**Background**

Laboratories keep samples in conical 15 mL tubes in upright freezers at -80 °C. Users wear thick gloves and must find one tube quickly with the door open. They need a freezer rack with one drawer that holds the tubes upright and brings them out to the front. Racks stand side by side and on top of each other.

**Goals**

- Hold at least 70 capped tubes. A tube is 16.9 mm in diameter and 120 mm tall with its cap. The cap is up to 23.5 mm across and 11 mm high, the cone is 22 mm long, and a full tube weighs 22 g.
- Give access to at least half the tubes with the drawer resting in the rack. Let go there at a shelf's edge, the drawer must not tip the rack.
- Let the drawer come right out without tools, but not by accident.
- Open with 25 N at most, full and dry. An iced drawer may need 50 N; the grip must bear twice that without lasting bend.
- Stay shut while carried level.
- Let cold air reach the tubes and frost fall clear of them.
- Show a label card of 68 x 33 x 0.3 mm.

**Constraints**

- Each rack's bay in the freezer is 145 mm wide, 130 mm high and 580 mm deep, grip included.
- Empty mass: 2.6 kg at most.
- One full rack may stand on top.
- Service from -80 °C to an autoclave at 121 °C; washed with water and 70% ethanol.
- No edge may cut a glove.
- Volume: 2,000 a year. This is a mid-priced product: cost counts, but a jammed drawer costs more.
- The maker is a laboratory metalware firm that cuts, forms, machines, joins and finishes metal. It buys castings, plastics, rubber, wire goods, springs and fasteners from regular suppliers.

## Design

**What the bay and the tubes demand**

A 120 mm tube in a 130 mm bay leaves 10 mm for floor, cover and clearances. Eighty full tubes weigh 80 x 22 g = 1.76 kg, or 17.3 N, taken as 18 N. The hard cases are an iced drawer (100 N on the grip) and a drawer left open at a shelf's edge.

**Fitting the tubes in**

1. *Four across, twenty deep.* Pitches are 28.5 mm across and 25.4 mm along. Five across would hold more, but with 24.8 mm bush rims touching, the outer rims reach 62.0 mm from the middle. Even in a 145 mm frame that runs under the 10 mm lips that must hold the drawer down. A 21st row would make the rack 590 mm deep.

2. *An open frame.* Base and cover are channels, joined by a wrapped back and two front posts. Closing both sides in 0.6 mm steel adds 98 x 557 x 0.6 x 2 mm³, or 0.52 kg. That gives 2.9 kg, and it shuts out the air.

3. *Stainless steel 304, as thin as each job allows.* It bears the cold, the autoclave and ethanol. Base and cover are 0.6 mm; 0.8 mm there would add about 0.3 kg and pass the mass limit. The drawer's end panels are 1.2 mm because one takes the handle's pull. The rest is 0.8 mm.

**Keeping a tube upright over an open floor**

4. *Welded mesh under the tubes.* A plain sheet would collect frost under the tips. Mesh of 6.35 mm pitch and 1 mm wire lets it fall. Four pitches make 25.4 mm, so a cross wire lies under every row. The tip stands 2.8 mm above the base, and the cap stops 2.0 mm under the cover.

5. *Long plastic bushes in one plate.* The openings are 5.35 mm, wider than a tip, so the tip must stay near its wire. With 0.6 mm clearance in a 22 mm sleeve it strays 0.3 + 0.6 x 62/22 = 2.0 mm, or about 2.6 mm with the bush's own play in its hole; an opening's middle is 3.2 mm away. A sleeve of 11 mm would allow 4.3 mm. The bushes also cover the cut edges of the holes.

**A drawer that slides in frost**

6. *Dry runners on the base.* Ball slides lose: their grease stiffens and frost packs their tracks. Two angles slide on the base, with 1.1 mm a side to its edges and 0.9 mm to the rails.

7. *Rails with lips.* Past half travel the drawer tips over the base's front edge. The lips lie 1.0 mm above the plate and stop its rear before the caps meet the cover.

8. *Two sprung pawls in the tube plate.* Each is a tongue of 7.2 x 0.8 mm whose tooth is pressed down 1.0 mm by the lip. At 54 mm from the root its rate is 3 x 193,000 x 0.307/54³ = 1.13 N/mm. The root sees 1.5 x 193,000 x 0.8 x 1.0/54² = 79 MPa. The teeth drop into notches and check the drawer at 152 and 345 mm of travel, and 45° flanks let a firmer pull or push free them.

9. *Two lugs as the last stop.* A bolted stop would need a tool to remove the drawer. These lugs stand 0.5 mm high. When nobody carries the drawer, and it is empty or evenly filled, its rear rises and they catch in the front notches at 360 mm. With a hand under the front they pass below the lips.

10. *Friction instead of a latch.* A latch is one more thing to ice up. Two dimples on the plate spring the rails 0.2 mm apart a side over the last 33 mm of closing. The thin posts are the spring, at an estimated 10 to 14 N/mm, so the dimples add about 2 N.

**A grip for gloves**

11. *A swinging wire handle.* A fixed bow deep enough for gloved fingers would use up the bay's depth. The wire one hangs flat, and its cranked legs keep the grip 4.5 mm off the panel so that a fingertip can lift it. Raised, it leaves 23.5 mm to the label lips for the fingers. At 100 N, each loop's outer edge carries 50 N at 50.5 mm from the middle: 2,525 N mm / 2.65 mm³ = 950 MPa. Spring-temper 301 wire of 3 mm yields near 1,150 MPa.

12. *Loops and label lips from the panel itself.* One press stroke raises all five between slits, with no added brackets. The lips leave 0.8 mm for the card.

**Making 2,000 racks and 160,000 bushes**

- Base, cover, back, rails, runners and rear panel: laser and press brake. This needs one thickness per piece and inside radii of one thickness. Rail ends are belt-ground for the lead-ins.
- Posts and struts: laser only.
- Tube plate: turret punch, which makes holes, slits, teeth, dimples and lugs in one clamping, then the brake.
- Front panel: laser, brake, then one press tool; the forms have no undercut.
- Handle: CNC wire bender, inside radii of 1.5 wire diameters.
- Bushes: injection moulding in PP, with draft and flared slots.
- Bought: the mesh, cut to 128 x 522 mm.
- Frame pieces, runners and tube plate have brushed edges, 0.2 mm on both sides; struts, panels and handle are tumbled.

**Order of assembly**

1. Spot-weld the back to the base, then posts, rails and cover, round a sizing block.
2. Weld the mesh to the runners in a jig that sets its cross wires under the rows.
3. Weld on struts, tube plate and both panels.
4. Remove heat tint, passivate and rinse.
5. Spring the handle into its loops.
6. Snap in the bushes, after all heat and acid.
7. Slide the drawer in and try it with gauge tubes.

**Check against the brief**

- Tubes: met, 80.
- Bay: met, 140 x 126 x 564 mm with the handle.
- Empty mass: met, about 2.4 kg.
- Access: met, 12 of 20 rows at the second click. The rest need the drawer carried further or taken out.
- Tipping: met at the 360 mm stop. The frame resists with 1.2 kg x 300 mm = 360 kg mm; the worst load, 13 full front rows, gives about 280. A full rack tips near 400 mm, so a hand must carry the drawer beyond the stop.
- Removal without tools: met. Not by accident: met with the drawer empty or evenly filled, missed when only the rear seven rows are full. Their weight and the pawls then keep the rear down at 360 mm, so the lugs can pass, and the second click is the only warning. Before release, a catch that holds at 360 mm with the rear up or down, and that a gloved hand can free, must replace the lugs and be tried with ice on it. The model still has the lugs and lacks this catch.
- Opening force: to be tested. Weight and pawls give about 13 N full; breakaway is estimated at 17 N, and the pull at the second click at 19 N.
- Grip at 100 N: met in the wire; the panel is to be tested. It is estimated to yield beside a slit at little over 110 N, a thin margin.
- Stays shut: to be tested. Folding scatter is as large as the dimples' press, so their friction may run from none to about 5 N. Before release, the rails and the tube plate's edges must be set to gauges at the dimples, so that some press always remains.
- Air and frost: air met, with both sides open over 56 mm of height; frost met as long as the frost that gathers on the base is cleared before it reaches the mesh, 0.8 mm up. A thinner tube with a tip under 4 mm could settle into an opening and touch the base.
- Label: met, the pocket is 69.7 mm wide for 68 mm and 0.8 mm deep for 0.3 mm; the lips leave about 53 x 25 mm of the card in view.
- Full rack on top: to be tested. Its runners bring the load down near the cover's edges. The cover's middle is soft: an estimated 23 N there takes up the caps' 2.0 mm.
- Temperature and washing: met by the steel, which stays tough at -80 °C. PP bears the washing and melts only near 160 °C, but the bushes' fit isn't shown: at 121 °C a sleeve grows about 0.2 mm, all its play in the hole. PP is brittle in the cold, so bushes are fitted warm; they must also be tried with tubes at -80 °C, after autoclaving. Bleach would pit the steel.
- Edges: to be tested with gloves. The outlines are brushed or tumbled, but the rail notches, pawls and lugs are only deburred; the notches stay square for the lugs.
- Cost: not costed.

design.py (build123d, millimetres) builds the pieces and their assembly, and ends with product, the parts list, where each made piece names the folder of its shop programs. Its other words: bodies: what moves as one, the first standing still; joins: how the copies of a body hold; joints: a tree, each at 0 in the pose drawn; holds_by: the pair that keeps a setting, or hand, or load; flexible: thin and springy; stops: copies that meet at the end of a range; followers: pushed along until they touch; order: each copy with the way it comes from, and how far; show: about six seconds of the product at work; comes_out: pulls right out; bends: pressed aside as the other moves; limbs: a latch, tab or flap that bends as part of its piece; carries: the load of its use; yearly: how many are made in a year; spec: the ratings, loads, sizes and flows of such a product.

FILE: design.py
"""Upright freezer rack with one drawer for eighty 15 mL centrifuge tubes."""
from math import cos, radians, tan

from build123d import *


# Sheet, stainless steel 304; folds have an inside radius of one thickness
T = 0.8
THIN, THICK = 0.6, 1.2  # base and cover; the drawer's panels
CORNER = 2 * T
EDGE_R = 1.5  # on free corners that gloves meet
EDGE_BREAK = 0.2  # brushed onto both sides of the cut edges of pieces that can't be tumbled
SPOT_D, SPOT_DEEP = 2.5, 0.1  # dents of the spot welds; the laser only marks their places

# Frame
LENGTH, WIDTH, HEIGHT = 559, 140, 126
BODY_W, BODY_L = WIDTH - 2 * T, LENGTH - CORNER  # base, cover and rails lie inside posts and back
BASE_EDGE, COVER_EDGE, BACK_EDGE = 15, 13, 15
POST_W, POST_H, POST_R = 25, 124, 3
RAIL_TOP, RAIL_H, RAIL_LIP = 89.4, 16, 10  # the lip lies 1 over the drawer
RAMP_DEEP, RAMP_ANGLE, RAMP_H = 0.4, 10, 13  # leads the drawer and its dimples in between the rails
RAMP_L = RAMP_DEEP / tan(radians(RAMP_ANGLE))
STOP_Y, STOP_L, STOP_W = 172, 20, 6  # notch in the lip for the drawer's pawl and lug
SPOT_PITCH, SPOT_HEIGHTS = 12, (8, RAIL_TOP - RAIL_H / 2, HEIGHT - 7)

# Drawer: heights from the underside of its runners, lengths from its front face
DRAWER_L, DRAWER_W, DRAWER_H = 556, 135, 87
DRAWN_OUT = 149
DRAWER_Y = LENGTH - T - DRAWER_L - DRAWN_OUT
PANEL_EDGE = 14
PANEL_NOTCH, NOTCH_FROM = 2, 4.5  # lets the bottom flange in between the runners
PANEL_SPOT_X, PANEL_SPOT_Y = 60, 8
RUNNER_H, RUNNER_END = 14, 5
RUNNER_LEDGE = 13  # under two long wires of the mesh
STRUT_W, STRUT_H, STRUT_R = 15, 83, 1
# A cross wire lies on top under each row of tubes, and the long bushes keep a tip within 2.6 of it, out of the openings:
# the tip stands 2.8 over the base, or 0.8 if it is only 3 across and is forced off the wire.
# The cap of a 120 tube (tube 15) is 2 under the cover, and 1 when the drawer is lifted to the rails' lips
MESH_PITCH, MESH_WIRE = 6.35, 1
MESH_W, MESH_L = 128, 522  # trimmed flush with its outer wires
LONG_WIRES, CROSS_WIRES = 21, 83

# Tube plate
ROWS, ROW_PITCH = 20, 25.4
COLUMNS, COLUMN_PITCH = 4, 28.5
PLATE_EDGE, PLATE_END = 17, 2.5
PLATE_HOLE = 20.2
SEAM = 0.4  # between the plate and the panels' top flanges
EAR_LIP = 16  # folded in under a panel's top flange
RELIEF_W, RELIEF_DOWN, RELIEF_IN = 2, 7.5, 20
DIMPLE_D, DIMPLE_Y = 3, 32
DIMPLE_PRESS = 0.2  # a side
DIMPLE_H = (BODY_W - DRAWER_W) / 2 - T + DIMPLE_PRESS
DIMPLE_DOWN = 7
LUG_X, LUG_Y, LUG_W, LUG_L, LUG_RISE = 61.5, 20, 4, 6, 5  # its root, from the drawer's rear; it stands 0.5 high
PAWL_X, PAWL_Y, PAWL_W, PAWL_L = 59.5, 29, 7.2, 65  # a spring tongue; its free end, from the drawer's rear
TOOTH_Y, TOOTH_W, TOOTH_L, TOOTH_H = 36.5, 4, 11, 2  # on the pawl, with flanks of 45 degrees; the rail's lip presses it 1 down
PAWL_END = DRAWER_L / 2 - PAWL_Y
PAWL_ROOT = PAWL_END - PAWL_L
PAWL_SWING = 2.1  # until its tooth is flush with the plate

# Label holder and handle loops, pressed out of the front panel
SLIT = 1
LABEL_W, LABEL_BOTTOM, LABEL_TOP = 75, 28, 64
LABEL_LIP, LABEL_R = 11.5, 4
LABEL_SLOPE = 40
CARD_GAP = 0.8
LOOP_X, LOOP_W, LOOP_L, LOOP_SLOPE = 46, 9, 13, 50
PIVOT_Z, PIVOT_PLAY = 54, 0.6

# Handle
WIRE, WIRE_R = 3, 6
HANDLE_W, HANDLE_DROP, HANDLE_END = 110, 25.5, 12
CRANK_AT, CRANK_OUT, CRANK_ANGLE = 10, 4.5, 35
SWING = 165  # until its cranks meet the panel

# Bush
BORE, LEAD_IN = 17.5, 1  # tube 15 hole: 17.2 to 17.5, here 17.5 clear from top to foot
BORE_DRAFT, RIBS, RIB_W = 0.5, 6, 1.5  # the bore widens upward between straight ribs, which guide the tube
RIM_D, RIM_H, RIM_R = 24.8, 2.5, 0.8
SLOT_W, SLOT_R = 2, 0.5
SLOT_FLARE = 15  # outward, for draft and blunt edges in the mould
SLEEVE_D, SLEEVE_L, NOSE, NOSE_L = 20, 22, 0.5, 1.5
FINGER_W, FINGER_L, FINGER_GAP, BARB, BARB_LAND = 10.4, 7.5, 0.9, 0.6, 0.5
BARB_DROP = 0.3  # a barb's shoulder falls away from the hole's edge, so that it springs out under the sheet and leaves little play
FACE_DRAFT = 0.1  # under rim and foot, for a mould that parts along the axis

UP = (Align.CENTER, Align.CENTER, Align.MIN)


def folded(*corners, t=T):
    """Section of a sheet, folded with its outside along the corners, which run anticlockwise."""
    with BuildSketch() as section:
        with BuildLine():
            FilletPolyline(*corners, radius=2 * t)
            offset(amount=t, side=Side.LEFT)
        make_face()
    return section.sketch


def channel(width, edge, t=T):
    """Section of a channel that stands on its web."""
    return folded((-width / 2, edge), (-width / 2, 0), (width / 2, 0), (width / 2, edge), t=t)


def free_corners(piece, t=T):
    """The edges across the sheet at the corners of a piece's blank."""
    return piece.edges().filter_by(lambda edge: abs(edge.length - t) < 0.001)


def cut_edges(piece, t=T):
    """The edges on both sides of the sheet, along the outline of a piece's blank."""
    cut_faces = piece.faces().filter_by(lambda face: 2 * face.area < t * face.outer_wire().length)
    return cut_faces.edges() - free_corners(piece, t)


def make_base():
    with BuildPart() as base:
        with BuildSketch(Plane.XZ):
            add(channel(BODY_W, BASE_EDGE, THIN))
        extrude(amount=BODY_L / 2, both=True)
        fillet(free_corners(base, THIN), EDGE_R)
        chamfer(cut_edges(base, THIN), EDGE_BREAK)
    return base.part


def make_cover():
    with BuildPart() as cover:
        with BuildSketch(Plane.XZ):
            add(channel(BODY_W, COVER_EDGE, THIN), rotation=180)
        extrude(amount=BODY_L / 2, both=True)
        fillet(free_corners(cover, THIN), EDGE_R)
        chamfer(cut_edges(cover, THIN), EDGE_BREAK)
        with BuildSketch(Plane.YZ.offset(BODY_W / 2 - THIN), Plane.YZ.offset(THIN - BODY_W / 2 - SPOT_DEEP)):
            with Locations(((POST_W - BODY_L) / 2, SPOT_HEIGHTS[-1] - HEIGHT)), GridLocations(SPOT_PITCH, 0, 2, 1):
                Circle(SPOT_D / 2)
        extrude(amount=SPOT_DEEP, mode=Mode.SUBTRACT)
    return cover.part


def make_back():
    with BuildPart() as back:
        with BuildSketch():
            add(channel(WIDTH, BACK_EDGE), rotation=180)
        extrude(amount=POST_H / 2, both=True)
        fillet(free_corners(back), EDGE_R)
        chamfer(cut_edges(back), EDGE_BREAK)
        with BuildSketch(Plane.YZ.offset(WIDTH / 2 - SPOT_DEEP), Plane.YZ.offset(-WIDTH / 2)):
            with Locations([(-(BACK_EDGE + CORNER) / 2, z - HEIGHT / 2) for z in SPOT_HEIGHTS]):
                Circle(SPOT_D / 2)
        extrude(amount=SPOT_DEEP, mode=Mode.SUBTRACT)
    return back.part


def make_post():
    with BuildPart() as post:
        with BuildSketch(Plane.YZ):
            RectangleRounded(POST_W, POST_H, POST_R)
        extrude(amount=-T)
        chamfer(cut_edges(post), EDGE_BREAK)
        with BuildSketch(Plane.YZ):
            with Locations([(0, z - HEIGHT / 2) for z in SPOT_HEIGHTS]), GridLocations(SPOT_PITCH, 0, 2, 1):
                Circle(SPOT_D / 2)
        extrude(amount=-SPOT_DEEP, mode=Mode.SUBTRACT)
    return post.part


def make_rail():
    """Its lip holds the rear of a drawn drawer down. Both ends are alike, so that it serves either side."""
    with BuildPart() as rail:
        with BuildSketch(Plane.XZ):
            add(folded((0, -RAIL_H), (0, 0), (-RAIL_LIP, 0)))
        extrude(amount=BODY_L / 2, both=True)
        fillet(free_corners(rail), EDGE_R)
        chamfer(cut_edges(rail), EDGE_BREAK)
        with BuildSketch() as notches:  # their edges are only deburred, and stay square for the lugs
            with Locations((-RAIL_LIP, 0)):
                Rectangle(STOP_W, BODY_L, align=(Align.MAX, Align.CENTER))
                with GridLocations(0, BODY_L - 2 * STOP_Y - STOP_L, 1, 2):
                    Rectangle(2 * STOP_W, STOP_L)
            fillet(notches.vertices(), EDGE_R)
        extrude(amount=-T, mode=Mode.SUBTRACT)
        with BuildSketch(Plane.XY.offset(-RAIL_H)):
            Polygon((-T, BODY_L / 2), (-T, BODY_L / 2 - RAMP_L), (RAMP_DEEP - T, BODY_L / 2), align=None)
            mirror(about=Plane.XZ)
        extrude(amount=RAMP_H, dir=(0, 0, 1), mode=Mode.SUBTRACT)
    return rail.part


def make_runner():
    """It slides on its ledge, which carries the mesh."""
    with BuildPart() as runner:
        with BuildSketch(Plane.XZ):
            add(folded((-RUNNER_LEDGE, 0), (0, 0), (0, RUNNER_H)))
        extrude(amount=DRAWER_L / 2 - RUNNER_END, both=True)
        fillet(free_corners(runner), EDGE_R)
        chamfer(cut_edges(runner), EDGE_BREAK)
    return runner.part


def make_strut():
    with BuildPart() as strut:
        with BuildSketch(Plane.YZ):
            RectangleRounded(STRUT_W, STRUT_H, STRUT_R)
        extrude(amount=-T)
    return strut.part


def make_mesh():
    """Welded wire mesh; its outer long wires lie on the runners' ledges."""
    # The wires are welded at every crossing, and drawn only touching
    cross = Pos(Z=1.5 * MESH_WIRE) * Cylinder(MESH_WIRE / 2, MESH_W, rotation=(0, 90, 0))
    long = Pos(Z=MESH_WIRE / 2) * Cylinder(MESH_WIRE / 2, MESH_L, rotation=(90, 0, 0))
    return Compound(GridLocations(0, MESH_PITCH, 1, CROSS_WIRES) * cross + GridLocations(MESH_PITCH, 0, LONG_WIRES, 1) * long)


def make_tube_plate():
    """Origin in the middle of its top face."""
    side, seam = DRAWER_W / 2, DRAWER_L / 2 - PANEL_EDGE
    with BuildPart() as plate:
        with BuildSketch(Plane.XZ):
            add(channel(DRAWER_W, PLATE_EDGE), rotation=180)
        extrude(amount=seam, both=True)
        with GridLocations(0, 2 * seam, 1, 2):
            Box(DRAWER_W, 2 * SEAM, 2 * CORNER, mode=Mode.SUBTRACT)
        # Four ears, lower than the top, carry the panels' flanges flush with it
        with BuildSketch(Plane.XZ.offset(seam)):
            add(folded((side, -PLATE_EDGE), (side, -THICK), (side - EAR_LIP, -THICK)))
            mirror(about=Plane.YZ)
        ears = extrude(amount=PANEL_EDGE - PLATE_END)
        mirror(ears, about=Plane.XZ)
        with GridLocations(DRAWER_W, 2 * seam - RELIEF_W, 2, 2):
            Box(2 * RELIEF_IN, RELIEF_W, 2 * RELIEF_DOWN, mode=Mode.SUBTRACT)
        chamfer(cut_edges(plate), EDGE_BREAK)
        with GridLocations(COLUMN_PITCH, ROW_PITCH, COLUMNS, ROWS):
            Hole(PLATE_HOLE / 2, T)
        # Dimples rub lightly between the rails and hold the shut drawer by friction
        for way in (1, -1):
            for sunk, mode in ((0, Mode.ADD), (T, Mode.SUBTRACT)):
                with Locations(Plane((way * (side - sunk), DIMPLE_Y - DRAWER_L / 2, -DIMPLE_DOWN), z_dir=(way, 0, 0))):
                    Cone(DIMPLE_D / 2 + DIMPLE_H, DIMPLE_D / 2, DIMPLE_H, align=UP, mode=mode)
        # Two pawls ride under the rails' lips and spring into each notch; a firmer pull or push cams their teeth out again
        with BuildSketch():
            with Locations((PAWL_X, PAWL_END + SLIT / 2)):
                SlotOverall(PAWL_W + 2 * SLIT, SLIT)
                with Locations((0, -PAWL_L / 2)), GridLocations(PAWL_W + SLIT, 0, 2, 1):
                    SlotCenterToCenter(PAWL_L, SLIT, rotation=90)
            mirror(about=Plane.YZ)
        extrude(amount=-T, mode=Mode.SUBTRACT)
        for sunk, mode in ((0, Mode.ADD), (T, Mode.SUBTRACT)):
            with BuildSketch(Plane.YZ.offset(PAWL_X), Plane.YZ.offset(-PAWL_X)):
                with Locations((DRAWER_L / 2 - TOOTH_Y, -sunk)):
                    Trapezoid(TOOTH_L, TOOTH_H, 45, align=(Align.CENTER, Align.MIN))
            extrude(amount=TOOTH_W / 2, both=True, mode=mode)
        # Two lanced lugs. A drawer that nobody carries tips them up into the rails' notches, and stops before the rack
        # can tip; with a hand under its front they pass, and it comes right out
        with Locations([(x, DRAWER_L / 2 - LUG_Y, -T / 2) for x in (-LUG_X, LUG_X)]):
            for rise, mode in ((0, Mode.SUBTRACT), (LUG_RISE, Mode.ADD)):
                with Locations(Rot(X=-rise)):
                    Box(LUG_W, LUG_L, T, align=(Align.CENTER, Align.MAX, Align.CENTER), mode=mode)
    return plate.part


def make_rear_panel():
    """Origin in the middle of its face, level with the drawer's underside."""
    with BuildPart() as panel:
        with BuildSketch(Plane.YZ):
            add(folded((PANEL_EDGE, DRAWER_H), (0, DRAWER_H), (0, T), (PANEL_EDGE, T), t=THICK))
        extrude(amount=DRAWER_W / 2, both=True)
        with Locations((0, NOTCH_FROM, T)), GridLocations(DRAWER_W, 0, 2, 1):
            Box(2 * PANEL_NOTCH, PANEL_EDGE, THICK, align=(Align.CENTER, Align.MIN, Align.MIN), mode=Mode.SUBTRACT)
        with Locations((0, PANEL_SPOT_Y, DRAWER_H)), GridLocations(2 * PANEL_SPOT_X, 0, 2, 1):
            Hole(SPOT_D / 2, SPOT_DEEP)
    return panel.part


def front_slits():
    """Slits that free the label lips and the loops, seen from the front."""
    x, z = LABEL_W / 2 - LABEL_LIP, LABEL_BOTTOM + LABEL_LIP
    with BuildSketch() as slits:
        with BuildLine():
            FilletPolyline((LABEL_W / 2 - LABEL_R, LABEL_TOP), (x, LABEL_TOP), (x, z), radius=LABEL_R)
            hook = CenterArc((LABEL_W / 2 - LABEL_R, LABEL_TOP - LABEL_R), LABEL_R, 0, 90)  # ends along the stress of a pull
        trace(line_width=SLIT)
        with Locations(hook @ 0):
            Circle(SLIT / 2)
        with Locations((0, z)):
            Rectangle(2 * x, SLIT)
        with Locations(Location((x + LABEL_LIP / 2, z - LABEL_LIP / 2), -45)):
            SlotOverall(LABEL_LIP / cos(radians(45)) + 2 * SLIT, SLIT)
        with Locations((LOOP_X, PIVOT_Z)), GridLocations(LOOP_W + SLIT, 0, 2, 1):
            SlotCenterToCenter(LOOP_L, SLIT, rotation=90)
        mirror(about=Plane.YZ)
    return slits.sketch


def plateau(under):
    """Section across the label lips: each is joggled out of the face, with inside radii of one thickness."""
    slope, out = radians(LABEL_SLOPE), THICK + CARD_GAP
    root = LABEL_W / 2 - (THICK + under) * tan(slope / 2)
    with BuildSketch() as section:
        with BuildLine():
            FilletPolyline((LABEL_W, 0), (root, 0), (root - out / tan(slope), out), (0, out), radius=(THICK + under, 2 * THICK - under))
            Polyline((LABEL_W, 0), (LABEL_W, -THICK / 2), (0, -THICK / 2), (0, out))
        make_face()
        mirror(about=Plane.YZ)
    return Pos(Y=-under) * section.sketch


def front_forms(under):
    """Label lips and loops as solid shapes: their outside (under = 0) or the hollow behind them (under = THICK)."""
    eye, foot = (WIRE + PIVOT_PLAY) / 2, (Align.CENTER, Align.MIN)
    crown = eye + THICK - under
    apex = eye + crown / cos(radians(LOOP_SLOPE))
    root = (apex + under) / tan(radians(LOOP_SLOPE))
    with BuildPart() as forms:
        with BuildSketch(Plane((0, 0, LABEL_BOTTOM), x_dir=(-1, 0, 0), z_dir=(0, 0, 1))):
            add(plateau(under))
        extrude(amount=LABEL_TOP - LABEL_BOTTOM)
        with BuildSketch(Plane((0, 0, LABEL_BOTTOM + LABEL_W / 2), x_dir=(0, 0, 1), z_dir=(1, 0, 0))):
            add(plateau(under))
        extrude(amount=LABEL_W / 2, both=True, mode=Mode.INTERSECT)
        with BuildSketch(Plane.XZ) as lips:  # the middle stays flat, behind the card
            with Locations((0, LABEL_BOTTOM)):
                Rectangle(LABEL_W, LABEL_TOP - LABEL_BOTTOM, align=foot)
            with Locations((0, LABEL_BOTTOM + LABEL_LIP)):
                Rectangle(LABEL_W - 2 * LABEL_LIP, LABEL_TOP, align=foot, mode=Mode.SUBTRACT)
            fillet(lips.vertices().group_by(Axis.Y)[-1], LABEL_R)
        extrude(amount=2 * THICK, both=True, mode=Mode.INTERSECT)
        with BuildSketch(*[Plane.YZ.offset(x).shift_origin((x, 0, PIVOT_Z)) for x in (-LOOP_X, LOOP_X)]) as loop:
            Polygon((under, root), (-apex, 0), (under, -root), align=None)
            with Locations((under, 0)):
                Rectangle(THICK, LOOP_L, align=(Align.MIN, Align.CENTER))
            fillet(loop.vertices().sort_by(Axis.X)[0], crown)
            fillet([v for v in loop.vertices() if abs(abs(v.Y) - root) < 0.01], THICK + under)
        extrude(amount=LOOP_W / 2, both=True)
    return forms.part


def make_front_panel():
    with BuildPart() as panel:
        add(make_rear_panel())
        add(front_forms(0))
        add(front_forms(THICK), mode=Mode.SUBTRACT)
        with BuildSketch(Plane.XZ):
            add(front_slits())
        extrude(amount=2 * WIRE, both=True, mode=Mode.SUBTRACT)
    return panel.part


def handle_corners():
    """Corners of the wire's centre line, from one end to the other."""
    x, crank_end = HANDLE_W / 2, CRANK_AT + CRANK_OUT / tan(radians(CRANK_ANGLE))
    half = [(x - HANDLE_END, 0, 0), (x, 0, 0), (x, 0, -CRANK_AT), (x, -CRANK_OUT, -crank_end), (x, -CRANK_OUT, -HANDLE_DROP)]
    return half + [(-x, y, z) for x, y, z in reversed(half)]


def make_handle():
    """Origin on its pivot axis. It is spread to spring its ends into the loops."""
    with BuildPart() as handle:
        with BuildLine() as path:
            FilletPolyline(*handle_corners(), radius=WIRE_R)
        with BuildSketch(Plane(path.line @ 0, z_dir=path.line % 0)):
            Circle(WIRE / 2)
        sweep()
    return handle.part


def bush_bore():
    """The room in a bush: a drafted bore with guide ribs and a lead-in."""
    mouth = BORE / 2 + (SLEEVE_L + RIM_H) * tan(radians(BORE_DRAFT))
    with BuildPart() as bore:
        with Locations((0, 0, -SLEEVE_L)):
            Cone(BORE / 2, mouth, SLEEVE_L + RIM_H, align=UP)
            with PolarLocations(BORE / 2, RIBS, start_angle=90):
                Box(LEAD_IN, RIB_W, SLEEVE_L + RIM_H, align=(Align.MIN, Align.CENTER, Align.MIN), mode=Mode.SUBTRACT)
        with Locations((0, 0, RIM_H - 2 * LEAD_IN)):
            Cone(BORE / 2 - LEAD_IN, BORE / 2 + LEAD_IN, 2 * LEAD_IN, align=UP)
    return bore.part


def make_bush():
    """Snap bush; origin under its rim. Its sleeve keeps the tube upright, and two fingers catch under the plate."""
    wall, root, crest = SLEEVE_D / 2, -FINGER_GAP - FINGER_L, -FINGER_GAP - BARB_DROP
    with BuildPart() as bush:
        with BuildSketch(Plane.XZ):
            Polygon((0, -SLEEVE_L), (BORE / 2 - NOSE, -SLEEVE_L), (wall - NOSE, FACE_DRAFT - SLEEVE_L), (wall, NOSE_L - SLEEVE_L),
                    (wall, 0), (RIM_D / 2, FACE_DRAFT), (RIM_D / 2, RIM_H), (0, RIM_H), align=None)
        revolve(axis=Axis.Z)
        fillet(bush.edges().sort_by(Axis.Z)[-1], RIM_R)
        add(bush_bore(), mode=Mode.SUBTRACT)
        with BuildPart():
            with BuildSketch(Plane.XZ):
                Polygon((wall, root), (wall + BARB, crest - BARB_LAND), (wall + BARB, crest), (PLATE_HOLE / 2, -FINGER_GAP),
                        (wall, -FINGER_GAP), align=None)
            revolve(axis=Axis.Z)
            Box(RIM_D, FINGER_W, 2 * SLEEVE_L, mode=Mode.INTERSECT)
        for x in (BORE / 4, RIM_D / 2):
            with BuildSketch(Plane.YZ.offset(x)) as slots:
                Rectangle(FINGER_W + 2 * (SLOT_W + (x - BORE / 4) * tan(radians(SLOT_FLARE))), -root, align=(Align.CENTER, Align.MAX))
                with Locations((0, -FINGER_GAP)):
                    Rectangle(FINGER_W, FINGER_L, align=(Align.CENTER, Align.MAX), mode=Mode.SUBTRACT)
                fillet(slots.vertices().group_by(Axis.Y)[0], SLOT_R)
        mirror(loft(ruled=True, mode=Mode.SUBTRACT), about=Plane.YZ, mode=Mode.SUBTRACT)
    return bush.part


PIVOT = (0, DRAWER_Y - WIRE / 2, THIN + PIVOT_Z)

if __name__ == "__main__":
    post, rail, runner, strut, bush = make_post(), make_rail(), make_runner(), make_strut(), make_bush()
    sides = [Rot(Z=0), Rot(Z=180)]
    body, drawer = Pos(0, BODY_L / 2, 0), Pos(0, DRAWER_Y + DRAWER_L / 2, THIN)
    places = GridLocations(COLUMN_PITCH, ROW_PITCH, COLUMNS, ROWS)
    assembly = Compound(children=[
        body * make_base(),  # Base-1
        body * Pos(Z=HEIGHT) * make_cover(),  # Cover-1
        Pos(0, LENGTH, HEIGHT / 2) * make_back(),  # Back-1
        *[Pos(Y=POST_W / 2) * side * Pos(WIDTH / 2, 0, HEIGHT / 2) * post for side in sides],  # Post
        *[body * side * Pos(BODY_W / 2, 0, RAIL_TOP) * rail for side in sides],  # Rail
        *[drawer * side * Pos(X=DRAWER_W / 2) * runner for side in sides],  # Runner
        *[drawer * side * Pos(DRAWER_W / 2 - T, 0, DRAWER_H / 2) * strut for side in sides],  # Strut
        drawer * Pos(Z=T) * make_mesh(),  # Mesh floor-1
        drawer * Pos(Z=DRAWER_H) * make_tube_plate(),  # Tube plate-1
        drawer * Pos(Y=-DRAWER_L / 2) * make_front_panel(),  # Front panel-1
        drawer * Pos(Y=DRAWER_L / 2) * Rot(Z=180) * make_rear_panel(),  # Rear panel-1
        Pos(PIVOT) * make_handle(),  # Handle-1
        *[drawer * Pos(Z=DRAWER_H) * place * bush for place in places],  # Bush
    ])

STEEL = {"material": "stainless steel 304", "finish": "stainless steel"}
BUSHES = [f"Bush-{n + 1}" for n in range(ROWS * COLUMNS)]
UPRIGHTS, PANELS = ["Post-1", "Post-2", "Back-1"], ["Front panel-1", "Rear panel-1"]
RUNNERS, STRUTS = ["Runner-1", "Runner-2"], ["Strut-1", "Strut-2"]
SLIDING = [[name, "Base-1"] for name in RUNNERS]
DIMPLES = [[f"Rail-{n}", "Tube plate-1"] for n in (1, 2)]
PAWLS = [["right pawl", "Rail-1"], ["left pawl", "Rail-2"]]
SHUT, HALF, OUT = -DRAWN_OUT, DRAWER_L / 2 - DRAWN_OUT, DRAWER_Y + DRAWER_L
CREST = DRAWER_Y + DIMPLE_Y + DIMPLE_D / 2 - RAMP_L  # the dimples reach the rails' ramps
FREE_RUN = CREST + RAMP_L * DIMPLE_PRESS / RAMP_DEEP  # and leave them
STOP = OUT - LUG_Y - LUG_L - STOP_Y  # the lugs catch, 360 from shut; at a shelf's edge the full rack would tip from 400
PAWL_PRESS = THIN + DRAWER_H + TOOTH_H - (RAIL_TOP - T)
FLANK = TOOTH_L / 2 - TOOTH_H + PAWL_PRESS  # from a tooth's middle to where a notch's edge meets it
MOUTH = OUT - TOOTH_Y  # the teeth leave the frame
CLICK, CATCH = (MOUTH - FLANK - y for y in (BODY_L - STOP_Y - STOP_L, STOP_Y))  # they meet the notches' front edges
GRIP = [0, PIVOT[1] - CRANK_OUT, PIVOT[2] - HANDLE_DROP]
DRAG, RIDE, CAM_OUT = 4.5, 1.8, 5  # newtons: the drawer's weight on the base; both pawls under the lips; both leaving a notch
IN_NOTCH = STOP_L - 2 * FLANK


def drop_in(at, drag, way=1):
    """The drawer's force as the pawls spring into a notch; way is -1 when it closes."""
    return [[at - way * PAWL_PRESS, drag + RIDE], [at, drag]]


def cam_out(at, drag, way=1):
    """The same as they leave it."""
    return [[at, drag], [at + way * PAWL_PRESS, drag + CAM_OUT], [at + 2 * way * PAWL_PRESS, drag + RIDE]]


PULL = [[SHUT, 10], [SHUT + 1, 6.8 + RIDE], [CREST, 6.5 + RIDE], [FREE_RUN, DRAG + RIDE],
        *drop_in(CLICK - IN_NOTCH, DRAG), *cam_out(CLICK, DRAG), [HALF, DRAG + RIDE]]

product = {
    "name": "Freezer rack with drawer for 15 mL tubes",
    "yearly": 2000,
    "pieces": {
        **{name: {"folder": name.lower().replace(" ", "_"), **STEEL}
           for name in ("Base", "Cover", "Back", "Post", "Runner", "Strut", "Tube plate", "Front panel", "Rear panel")},
        "Rail": {"folder": "rail", "flexible": True, **STEEL},
        "Handle": {"folder": "handle", "flexible": True, **STEEL, "material": "stainless spring steel 301"},
        "Bush": {"folder": "bush", "material": "PP", "finish": "white plastic"},
        "Mesh floor": {"bought": f"welded wire mesh, {MESH_PITCH} pitch x {MESH_WIRE} wire, cut to {MESH_W} x {MESH_L}", "grams": 134, **STEEL},
    },
    "bodies": {"frame": ["Base-1", "Cover-1", "Rail-1", "Rail-2", *UPRIGHTS],
               "drawer": ["Tube plate-1", "Mesh floor-1", *PANELS, *RUNNERS, *STRUTS, *BUSHES],
               "handle": ["Handle-1"]},
    # All welds are resistance spot welds
    "joins": [*[[a, b, "weld"] for a in UPRIGHTS for b in ("Base-1", "Cover-1")],
              *[[f"Rail-{n}", b, "weld"] for n in (1, 2) for b in (f"Post-{n}", "Back-1")],
              *[[a, b, "weld"] for a in PANELS for b in ("Tube plate-1", *RUNNERS)],
              *[[f"Strut-{n}", b, "weld"] for n in (1, 2) for b in (f"Runner-{n}", "Tube plate-1")],
              *[["Mesh floor-1", b, "weld"] for b in RUNNERS],
              *[[b, "Tube plate-1", "snap"] for b in BUSHES]],
    "joints": [
        # Both rails hold it, and only over the last 33 of closing; elsewhere its weight on the base does
        {"name": "drawer", "type": "slide", "on": "frame", "moves": "drawer", "at": [0, 0, THIN], "axis": [0, -1, 0],
         "range": [SHUT, OUT], "comes_out": True, "holds_by": ["Tube plate-1", "Rail-1"]},
        {"name": "handle", "type": "hinge", "on": "drawer", "moves": "handle", "at": PIVOT, "axis": [-1, 0, 0],
         "range": [0, SWING], "holds_by": "hand"}],
    "stops": [{"joint": "drawer", "at": SHUT, "between": ["Rear panel-1", "Back-1"]},
              {"joint": "handle", "at": 0, "between": ["Handle-1", "Front panel-1"]},
              {"joint": "handle", "at": SWING, "between": ["Handle-1", "Front panel-1"]}],
    "limbs": [{"name": name, "of": "Tube plate-1", "axis": [-1, 0, 0], "range": [0, PAWL_SWING],
               "at": [x, OUT - PAWL_Y - PAWL_L, THIN + DRAWER_H - T / 2],
               "box": [[x - (PAWL_W + SLIT) / 2, PAWL_ROOT, -2 * T], [x + (PAWL_W + SLIT) / 2, PAWL_END + SLIT / 2, TOOTH_H + T]]}
              for name, x in (("right pawl", PAWL_X), ("left pawl", -PAWL_X))],
    "followers": [{"joint": pawl, "between": [pawl, rail], "toward": -1} for pawl, rail in PAWLS],
    "bends": DIMPLES,
    "order": [
        {"put": ["Base-1"]},
        {"put": ["Back-1"], "from": [0, 1, 0], "travel": 30},
        {"put": ["Post-1"], "from": [1, 0, 0], "travel": 20},
        {"put": ["Post-2"], "from": [-1, 0, 0], "travel": 20},
        {"put": ["Rail-1", "Rail-2"], "from": [0, 0, 1], "travel": 60},
        {"put": ["Cover-1"], "from": [0, 0, 1], "travel": 30},
        {"group": "drawer", "steps": [
            {"put": ["Mesh floor-1"]},
            {"put": RUNNERS, "from": [0, 0, -1], "travel": 30},
            {"put": STRUTS, "from": [0, 0, 1], "travel": 30},
            {"put": ["Tube plate-1"], "from": [0, 0, 1], "travel": 30},
            {"put": ["Front panel-1"], "from": [0, -1, 0], "travel": 30},
            {"put": ["Rear panel-1"], "from": [0, 1, 0], "travel": 30},
            {"put": ["Handle-1"], "from": [0, -1, 0], "travel": 20},
            {"put": BUSHES, "from": [0, 0, 1], "travel": 20}]},
        {"put": ["@drawer"], "from": [0, -1, 0], "travel": 430}],
    "show": [{"move": {"drawer": SHUT}, "seconds": 1.2}, {"move": {"handle": 90}, "seconds": 0.8},
             {"move": {"drawer": STOP}, "seconds": 2}, {"move": {"drawer": 0}, "seconds": 1.2}, {"move": {"handle": 0}, "seconds": 0.8}],
    "carries": [{"on": ["Mesh floor-1"], "newtons": 18}],  # eighty full tubes
    "spec": {
        "size": [WIDTH, None, HEIGHT], "grams": 2300,
        "mates": [["Bush-1", "tube 15 hole"]],
        "meets": ["water", "ethanol", "autoclave"], "range_c": [-80, 121],
        # Twice the 50 N that free an iced drawer; it stresses the handle's spring-temper wire to 950 MPa, of 1150 at yield
        "loads": [{"on": "Handle-1", "newtons": 100, "way": [0, -1, 0], "at": GRIP}],
        # The drawer's forces hold when it is empty; full, they are 7 N higher, and 12 N at the pawls' stop
        "acts": [
            {"act": "raise handle", "joint": "handle", "from": 0, "to": 90, "grip": "Handle-1", "at": GRIP, "hold": "Cover-1",
             "by": [["Handle-1", "Front panel-1"]], "curve": [[0, 0.02], [45, 0.06], [90, 0.07]], "source": "worked"},
            {"act": "drawer open", "joint": "drawer", "from": SHUT, "to": CATCH, "grip": "Handle-1", "at": GRIP, "hold": "Cover-1",
             "by": SLIDING + DIMPLES + PAWLS, "curve": [*PULL, [CATCH, 7.4]], "source": "worked"},
            {"act": "tube from hole", "mate": "tube 15", "hold": "Bush-1", "by": ["the full tube's weight"],
             "curve": [[0, 0.3], [DRAWER_H, 0.25]], "source": "worked"},
            {"act": "tube into hole", "mate": "tube 15", "hold": "Bush-1", "by": ["the full tube's weight"],
             "curve": [[0, -0.2], [DRAWER_H - 1, -0.2], [DRAWER_H, 1]], "source": "worked"},
            {"act": "drawer shut", "joint": "drawer", "from": CATCH, "to": SHUT, "grip": "Front panel-1", "at": [0, DRAWER_Y, DRAWER_H - 10],
             "hold": "Cover-1", "by": SLIDING + DIMPLES + PAWLS, "source": "worked",
             "curve": [[CATCH, 6], *cam_out(CATCH - IN_NOTCH, DRAG, -1), *drop_in(CLICK, DRAG, -1), *cam_out(CLICK - IN_NOTCH, DRAG, -1),
                       [FREE_RUN, DRAG + RIDE], [CREST, 8 + RIDE], [CREST - 1, 6.5 + RIDE], [SHUT, 6.8 + RIDE]]},
            {"act": "drop handle", "joint": "handle", "from": 90, "to": 0, "grip": "Handle-1", "at": GRIP, "hold": "Cover-1",
             "by": [["Handle-1", "Front panel-1"]], "curve": [[90, -0.07], [45, -0.06], [0, -0.01]], "source": "worked"},
            # Its front is carried beyond half travel, so that the lugs pass
            {"act": "drawer right out", "joint": "drawer", "from": SHUT, "to": OUT, "grip": "Handle-1", "at": GRIP, "hold": "Cover-1",
             "by": SLIDING + DIMPLES + PAWLS, "source": "worked",
             "curve": [*PULL, *drop_in(CATCH - IN_NOTCH, 3.7), *cam_out(CATCH, 3.6), *drop_in(MOUTH + FLANK, 2.4), [OUT, 2]]},
            {"act": "card into label holder", "mate": "label card", "hold": "Front panel-1", "by": ["the card rubs on the lips"],
             "curve": [[0, 0.2], [LABEL_TOP - LABEL_BOTTOM - LABEL_R, 1]], "source": "estimated"},
            {"act": "lift", "mate": "freezer shelf", "grip": "Cover-1", "at": [BODY_W / 2, LENGTH / 2, HEIGHT - COVER_EDGE], "by": ["its weight"],
             "curve": [[0, 0], [1, 23], [50, 23]], "source": "worked"}]},
}
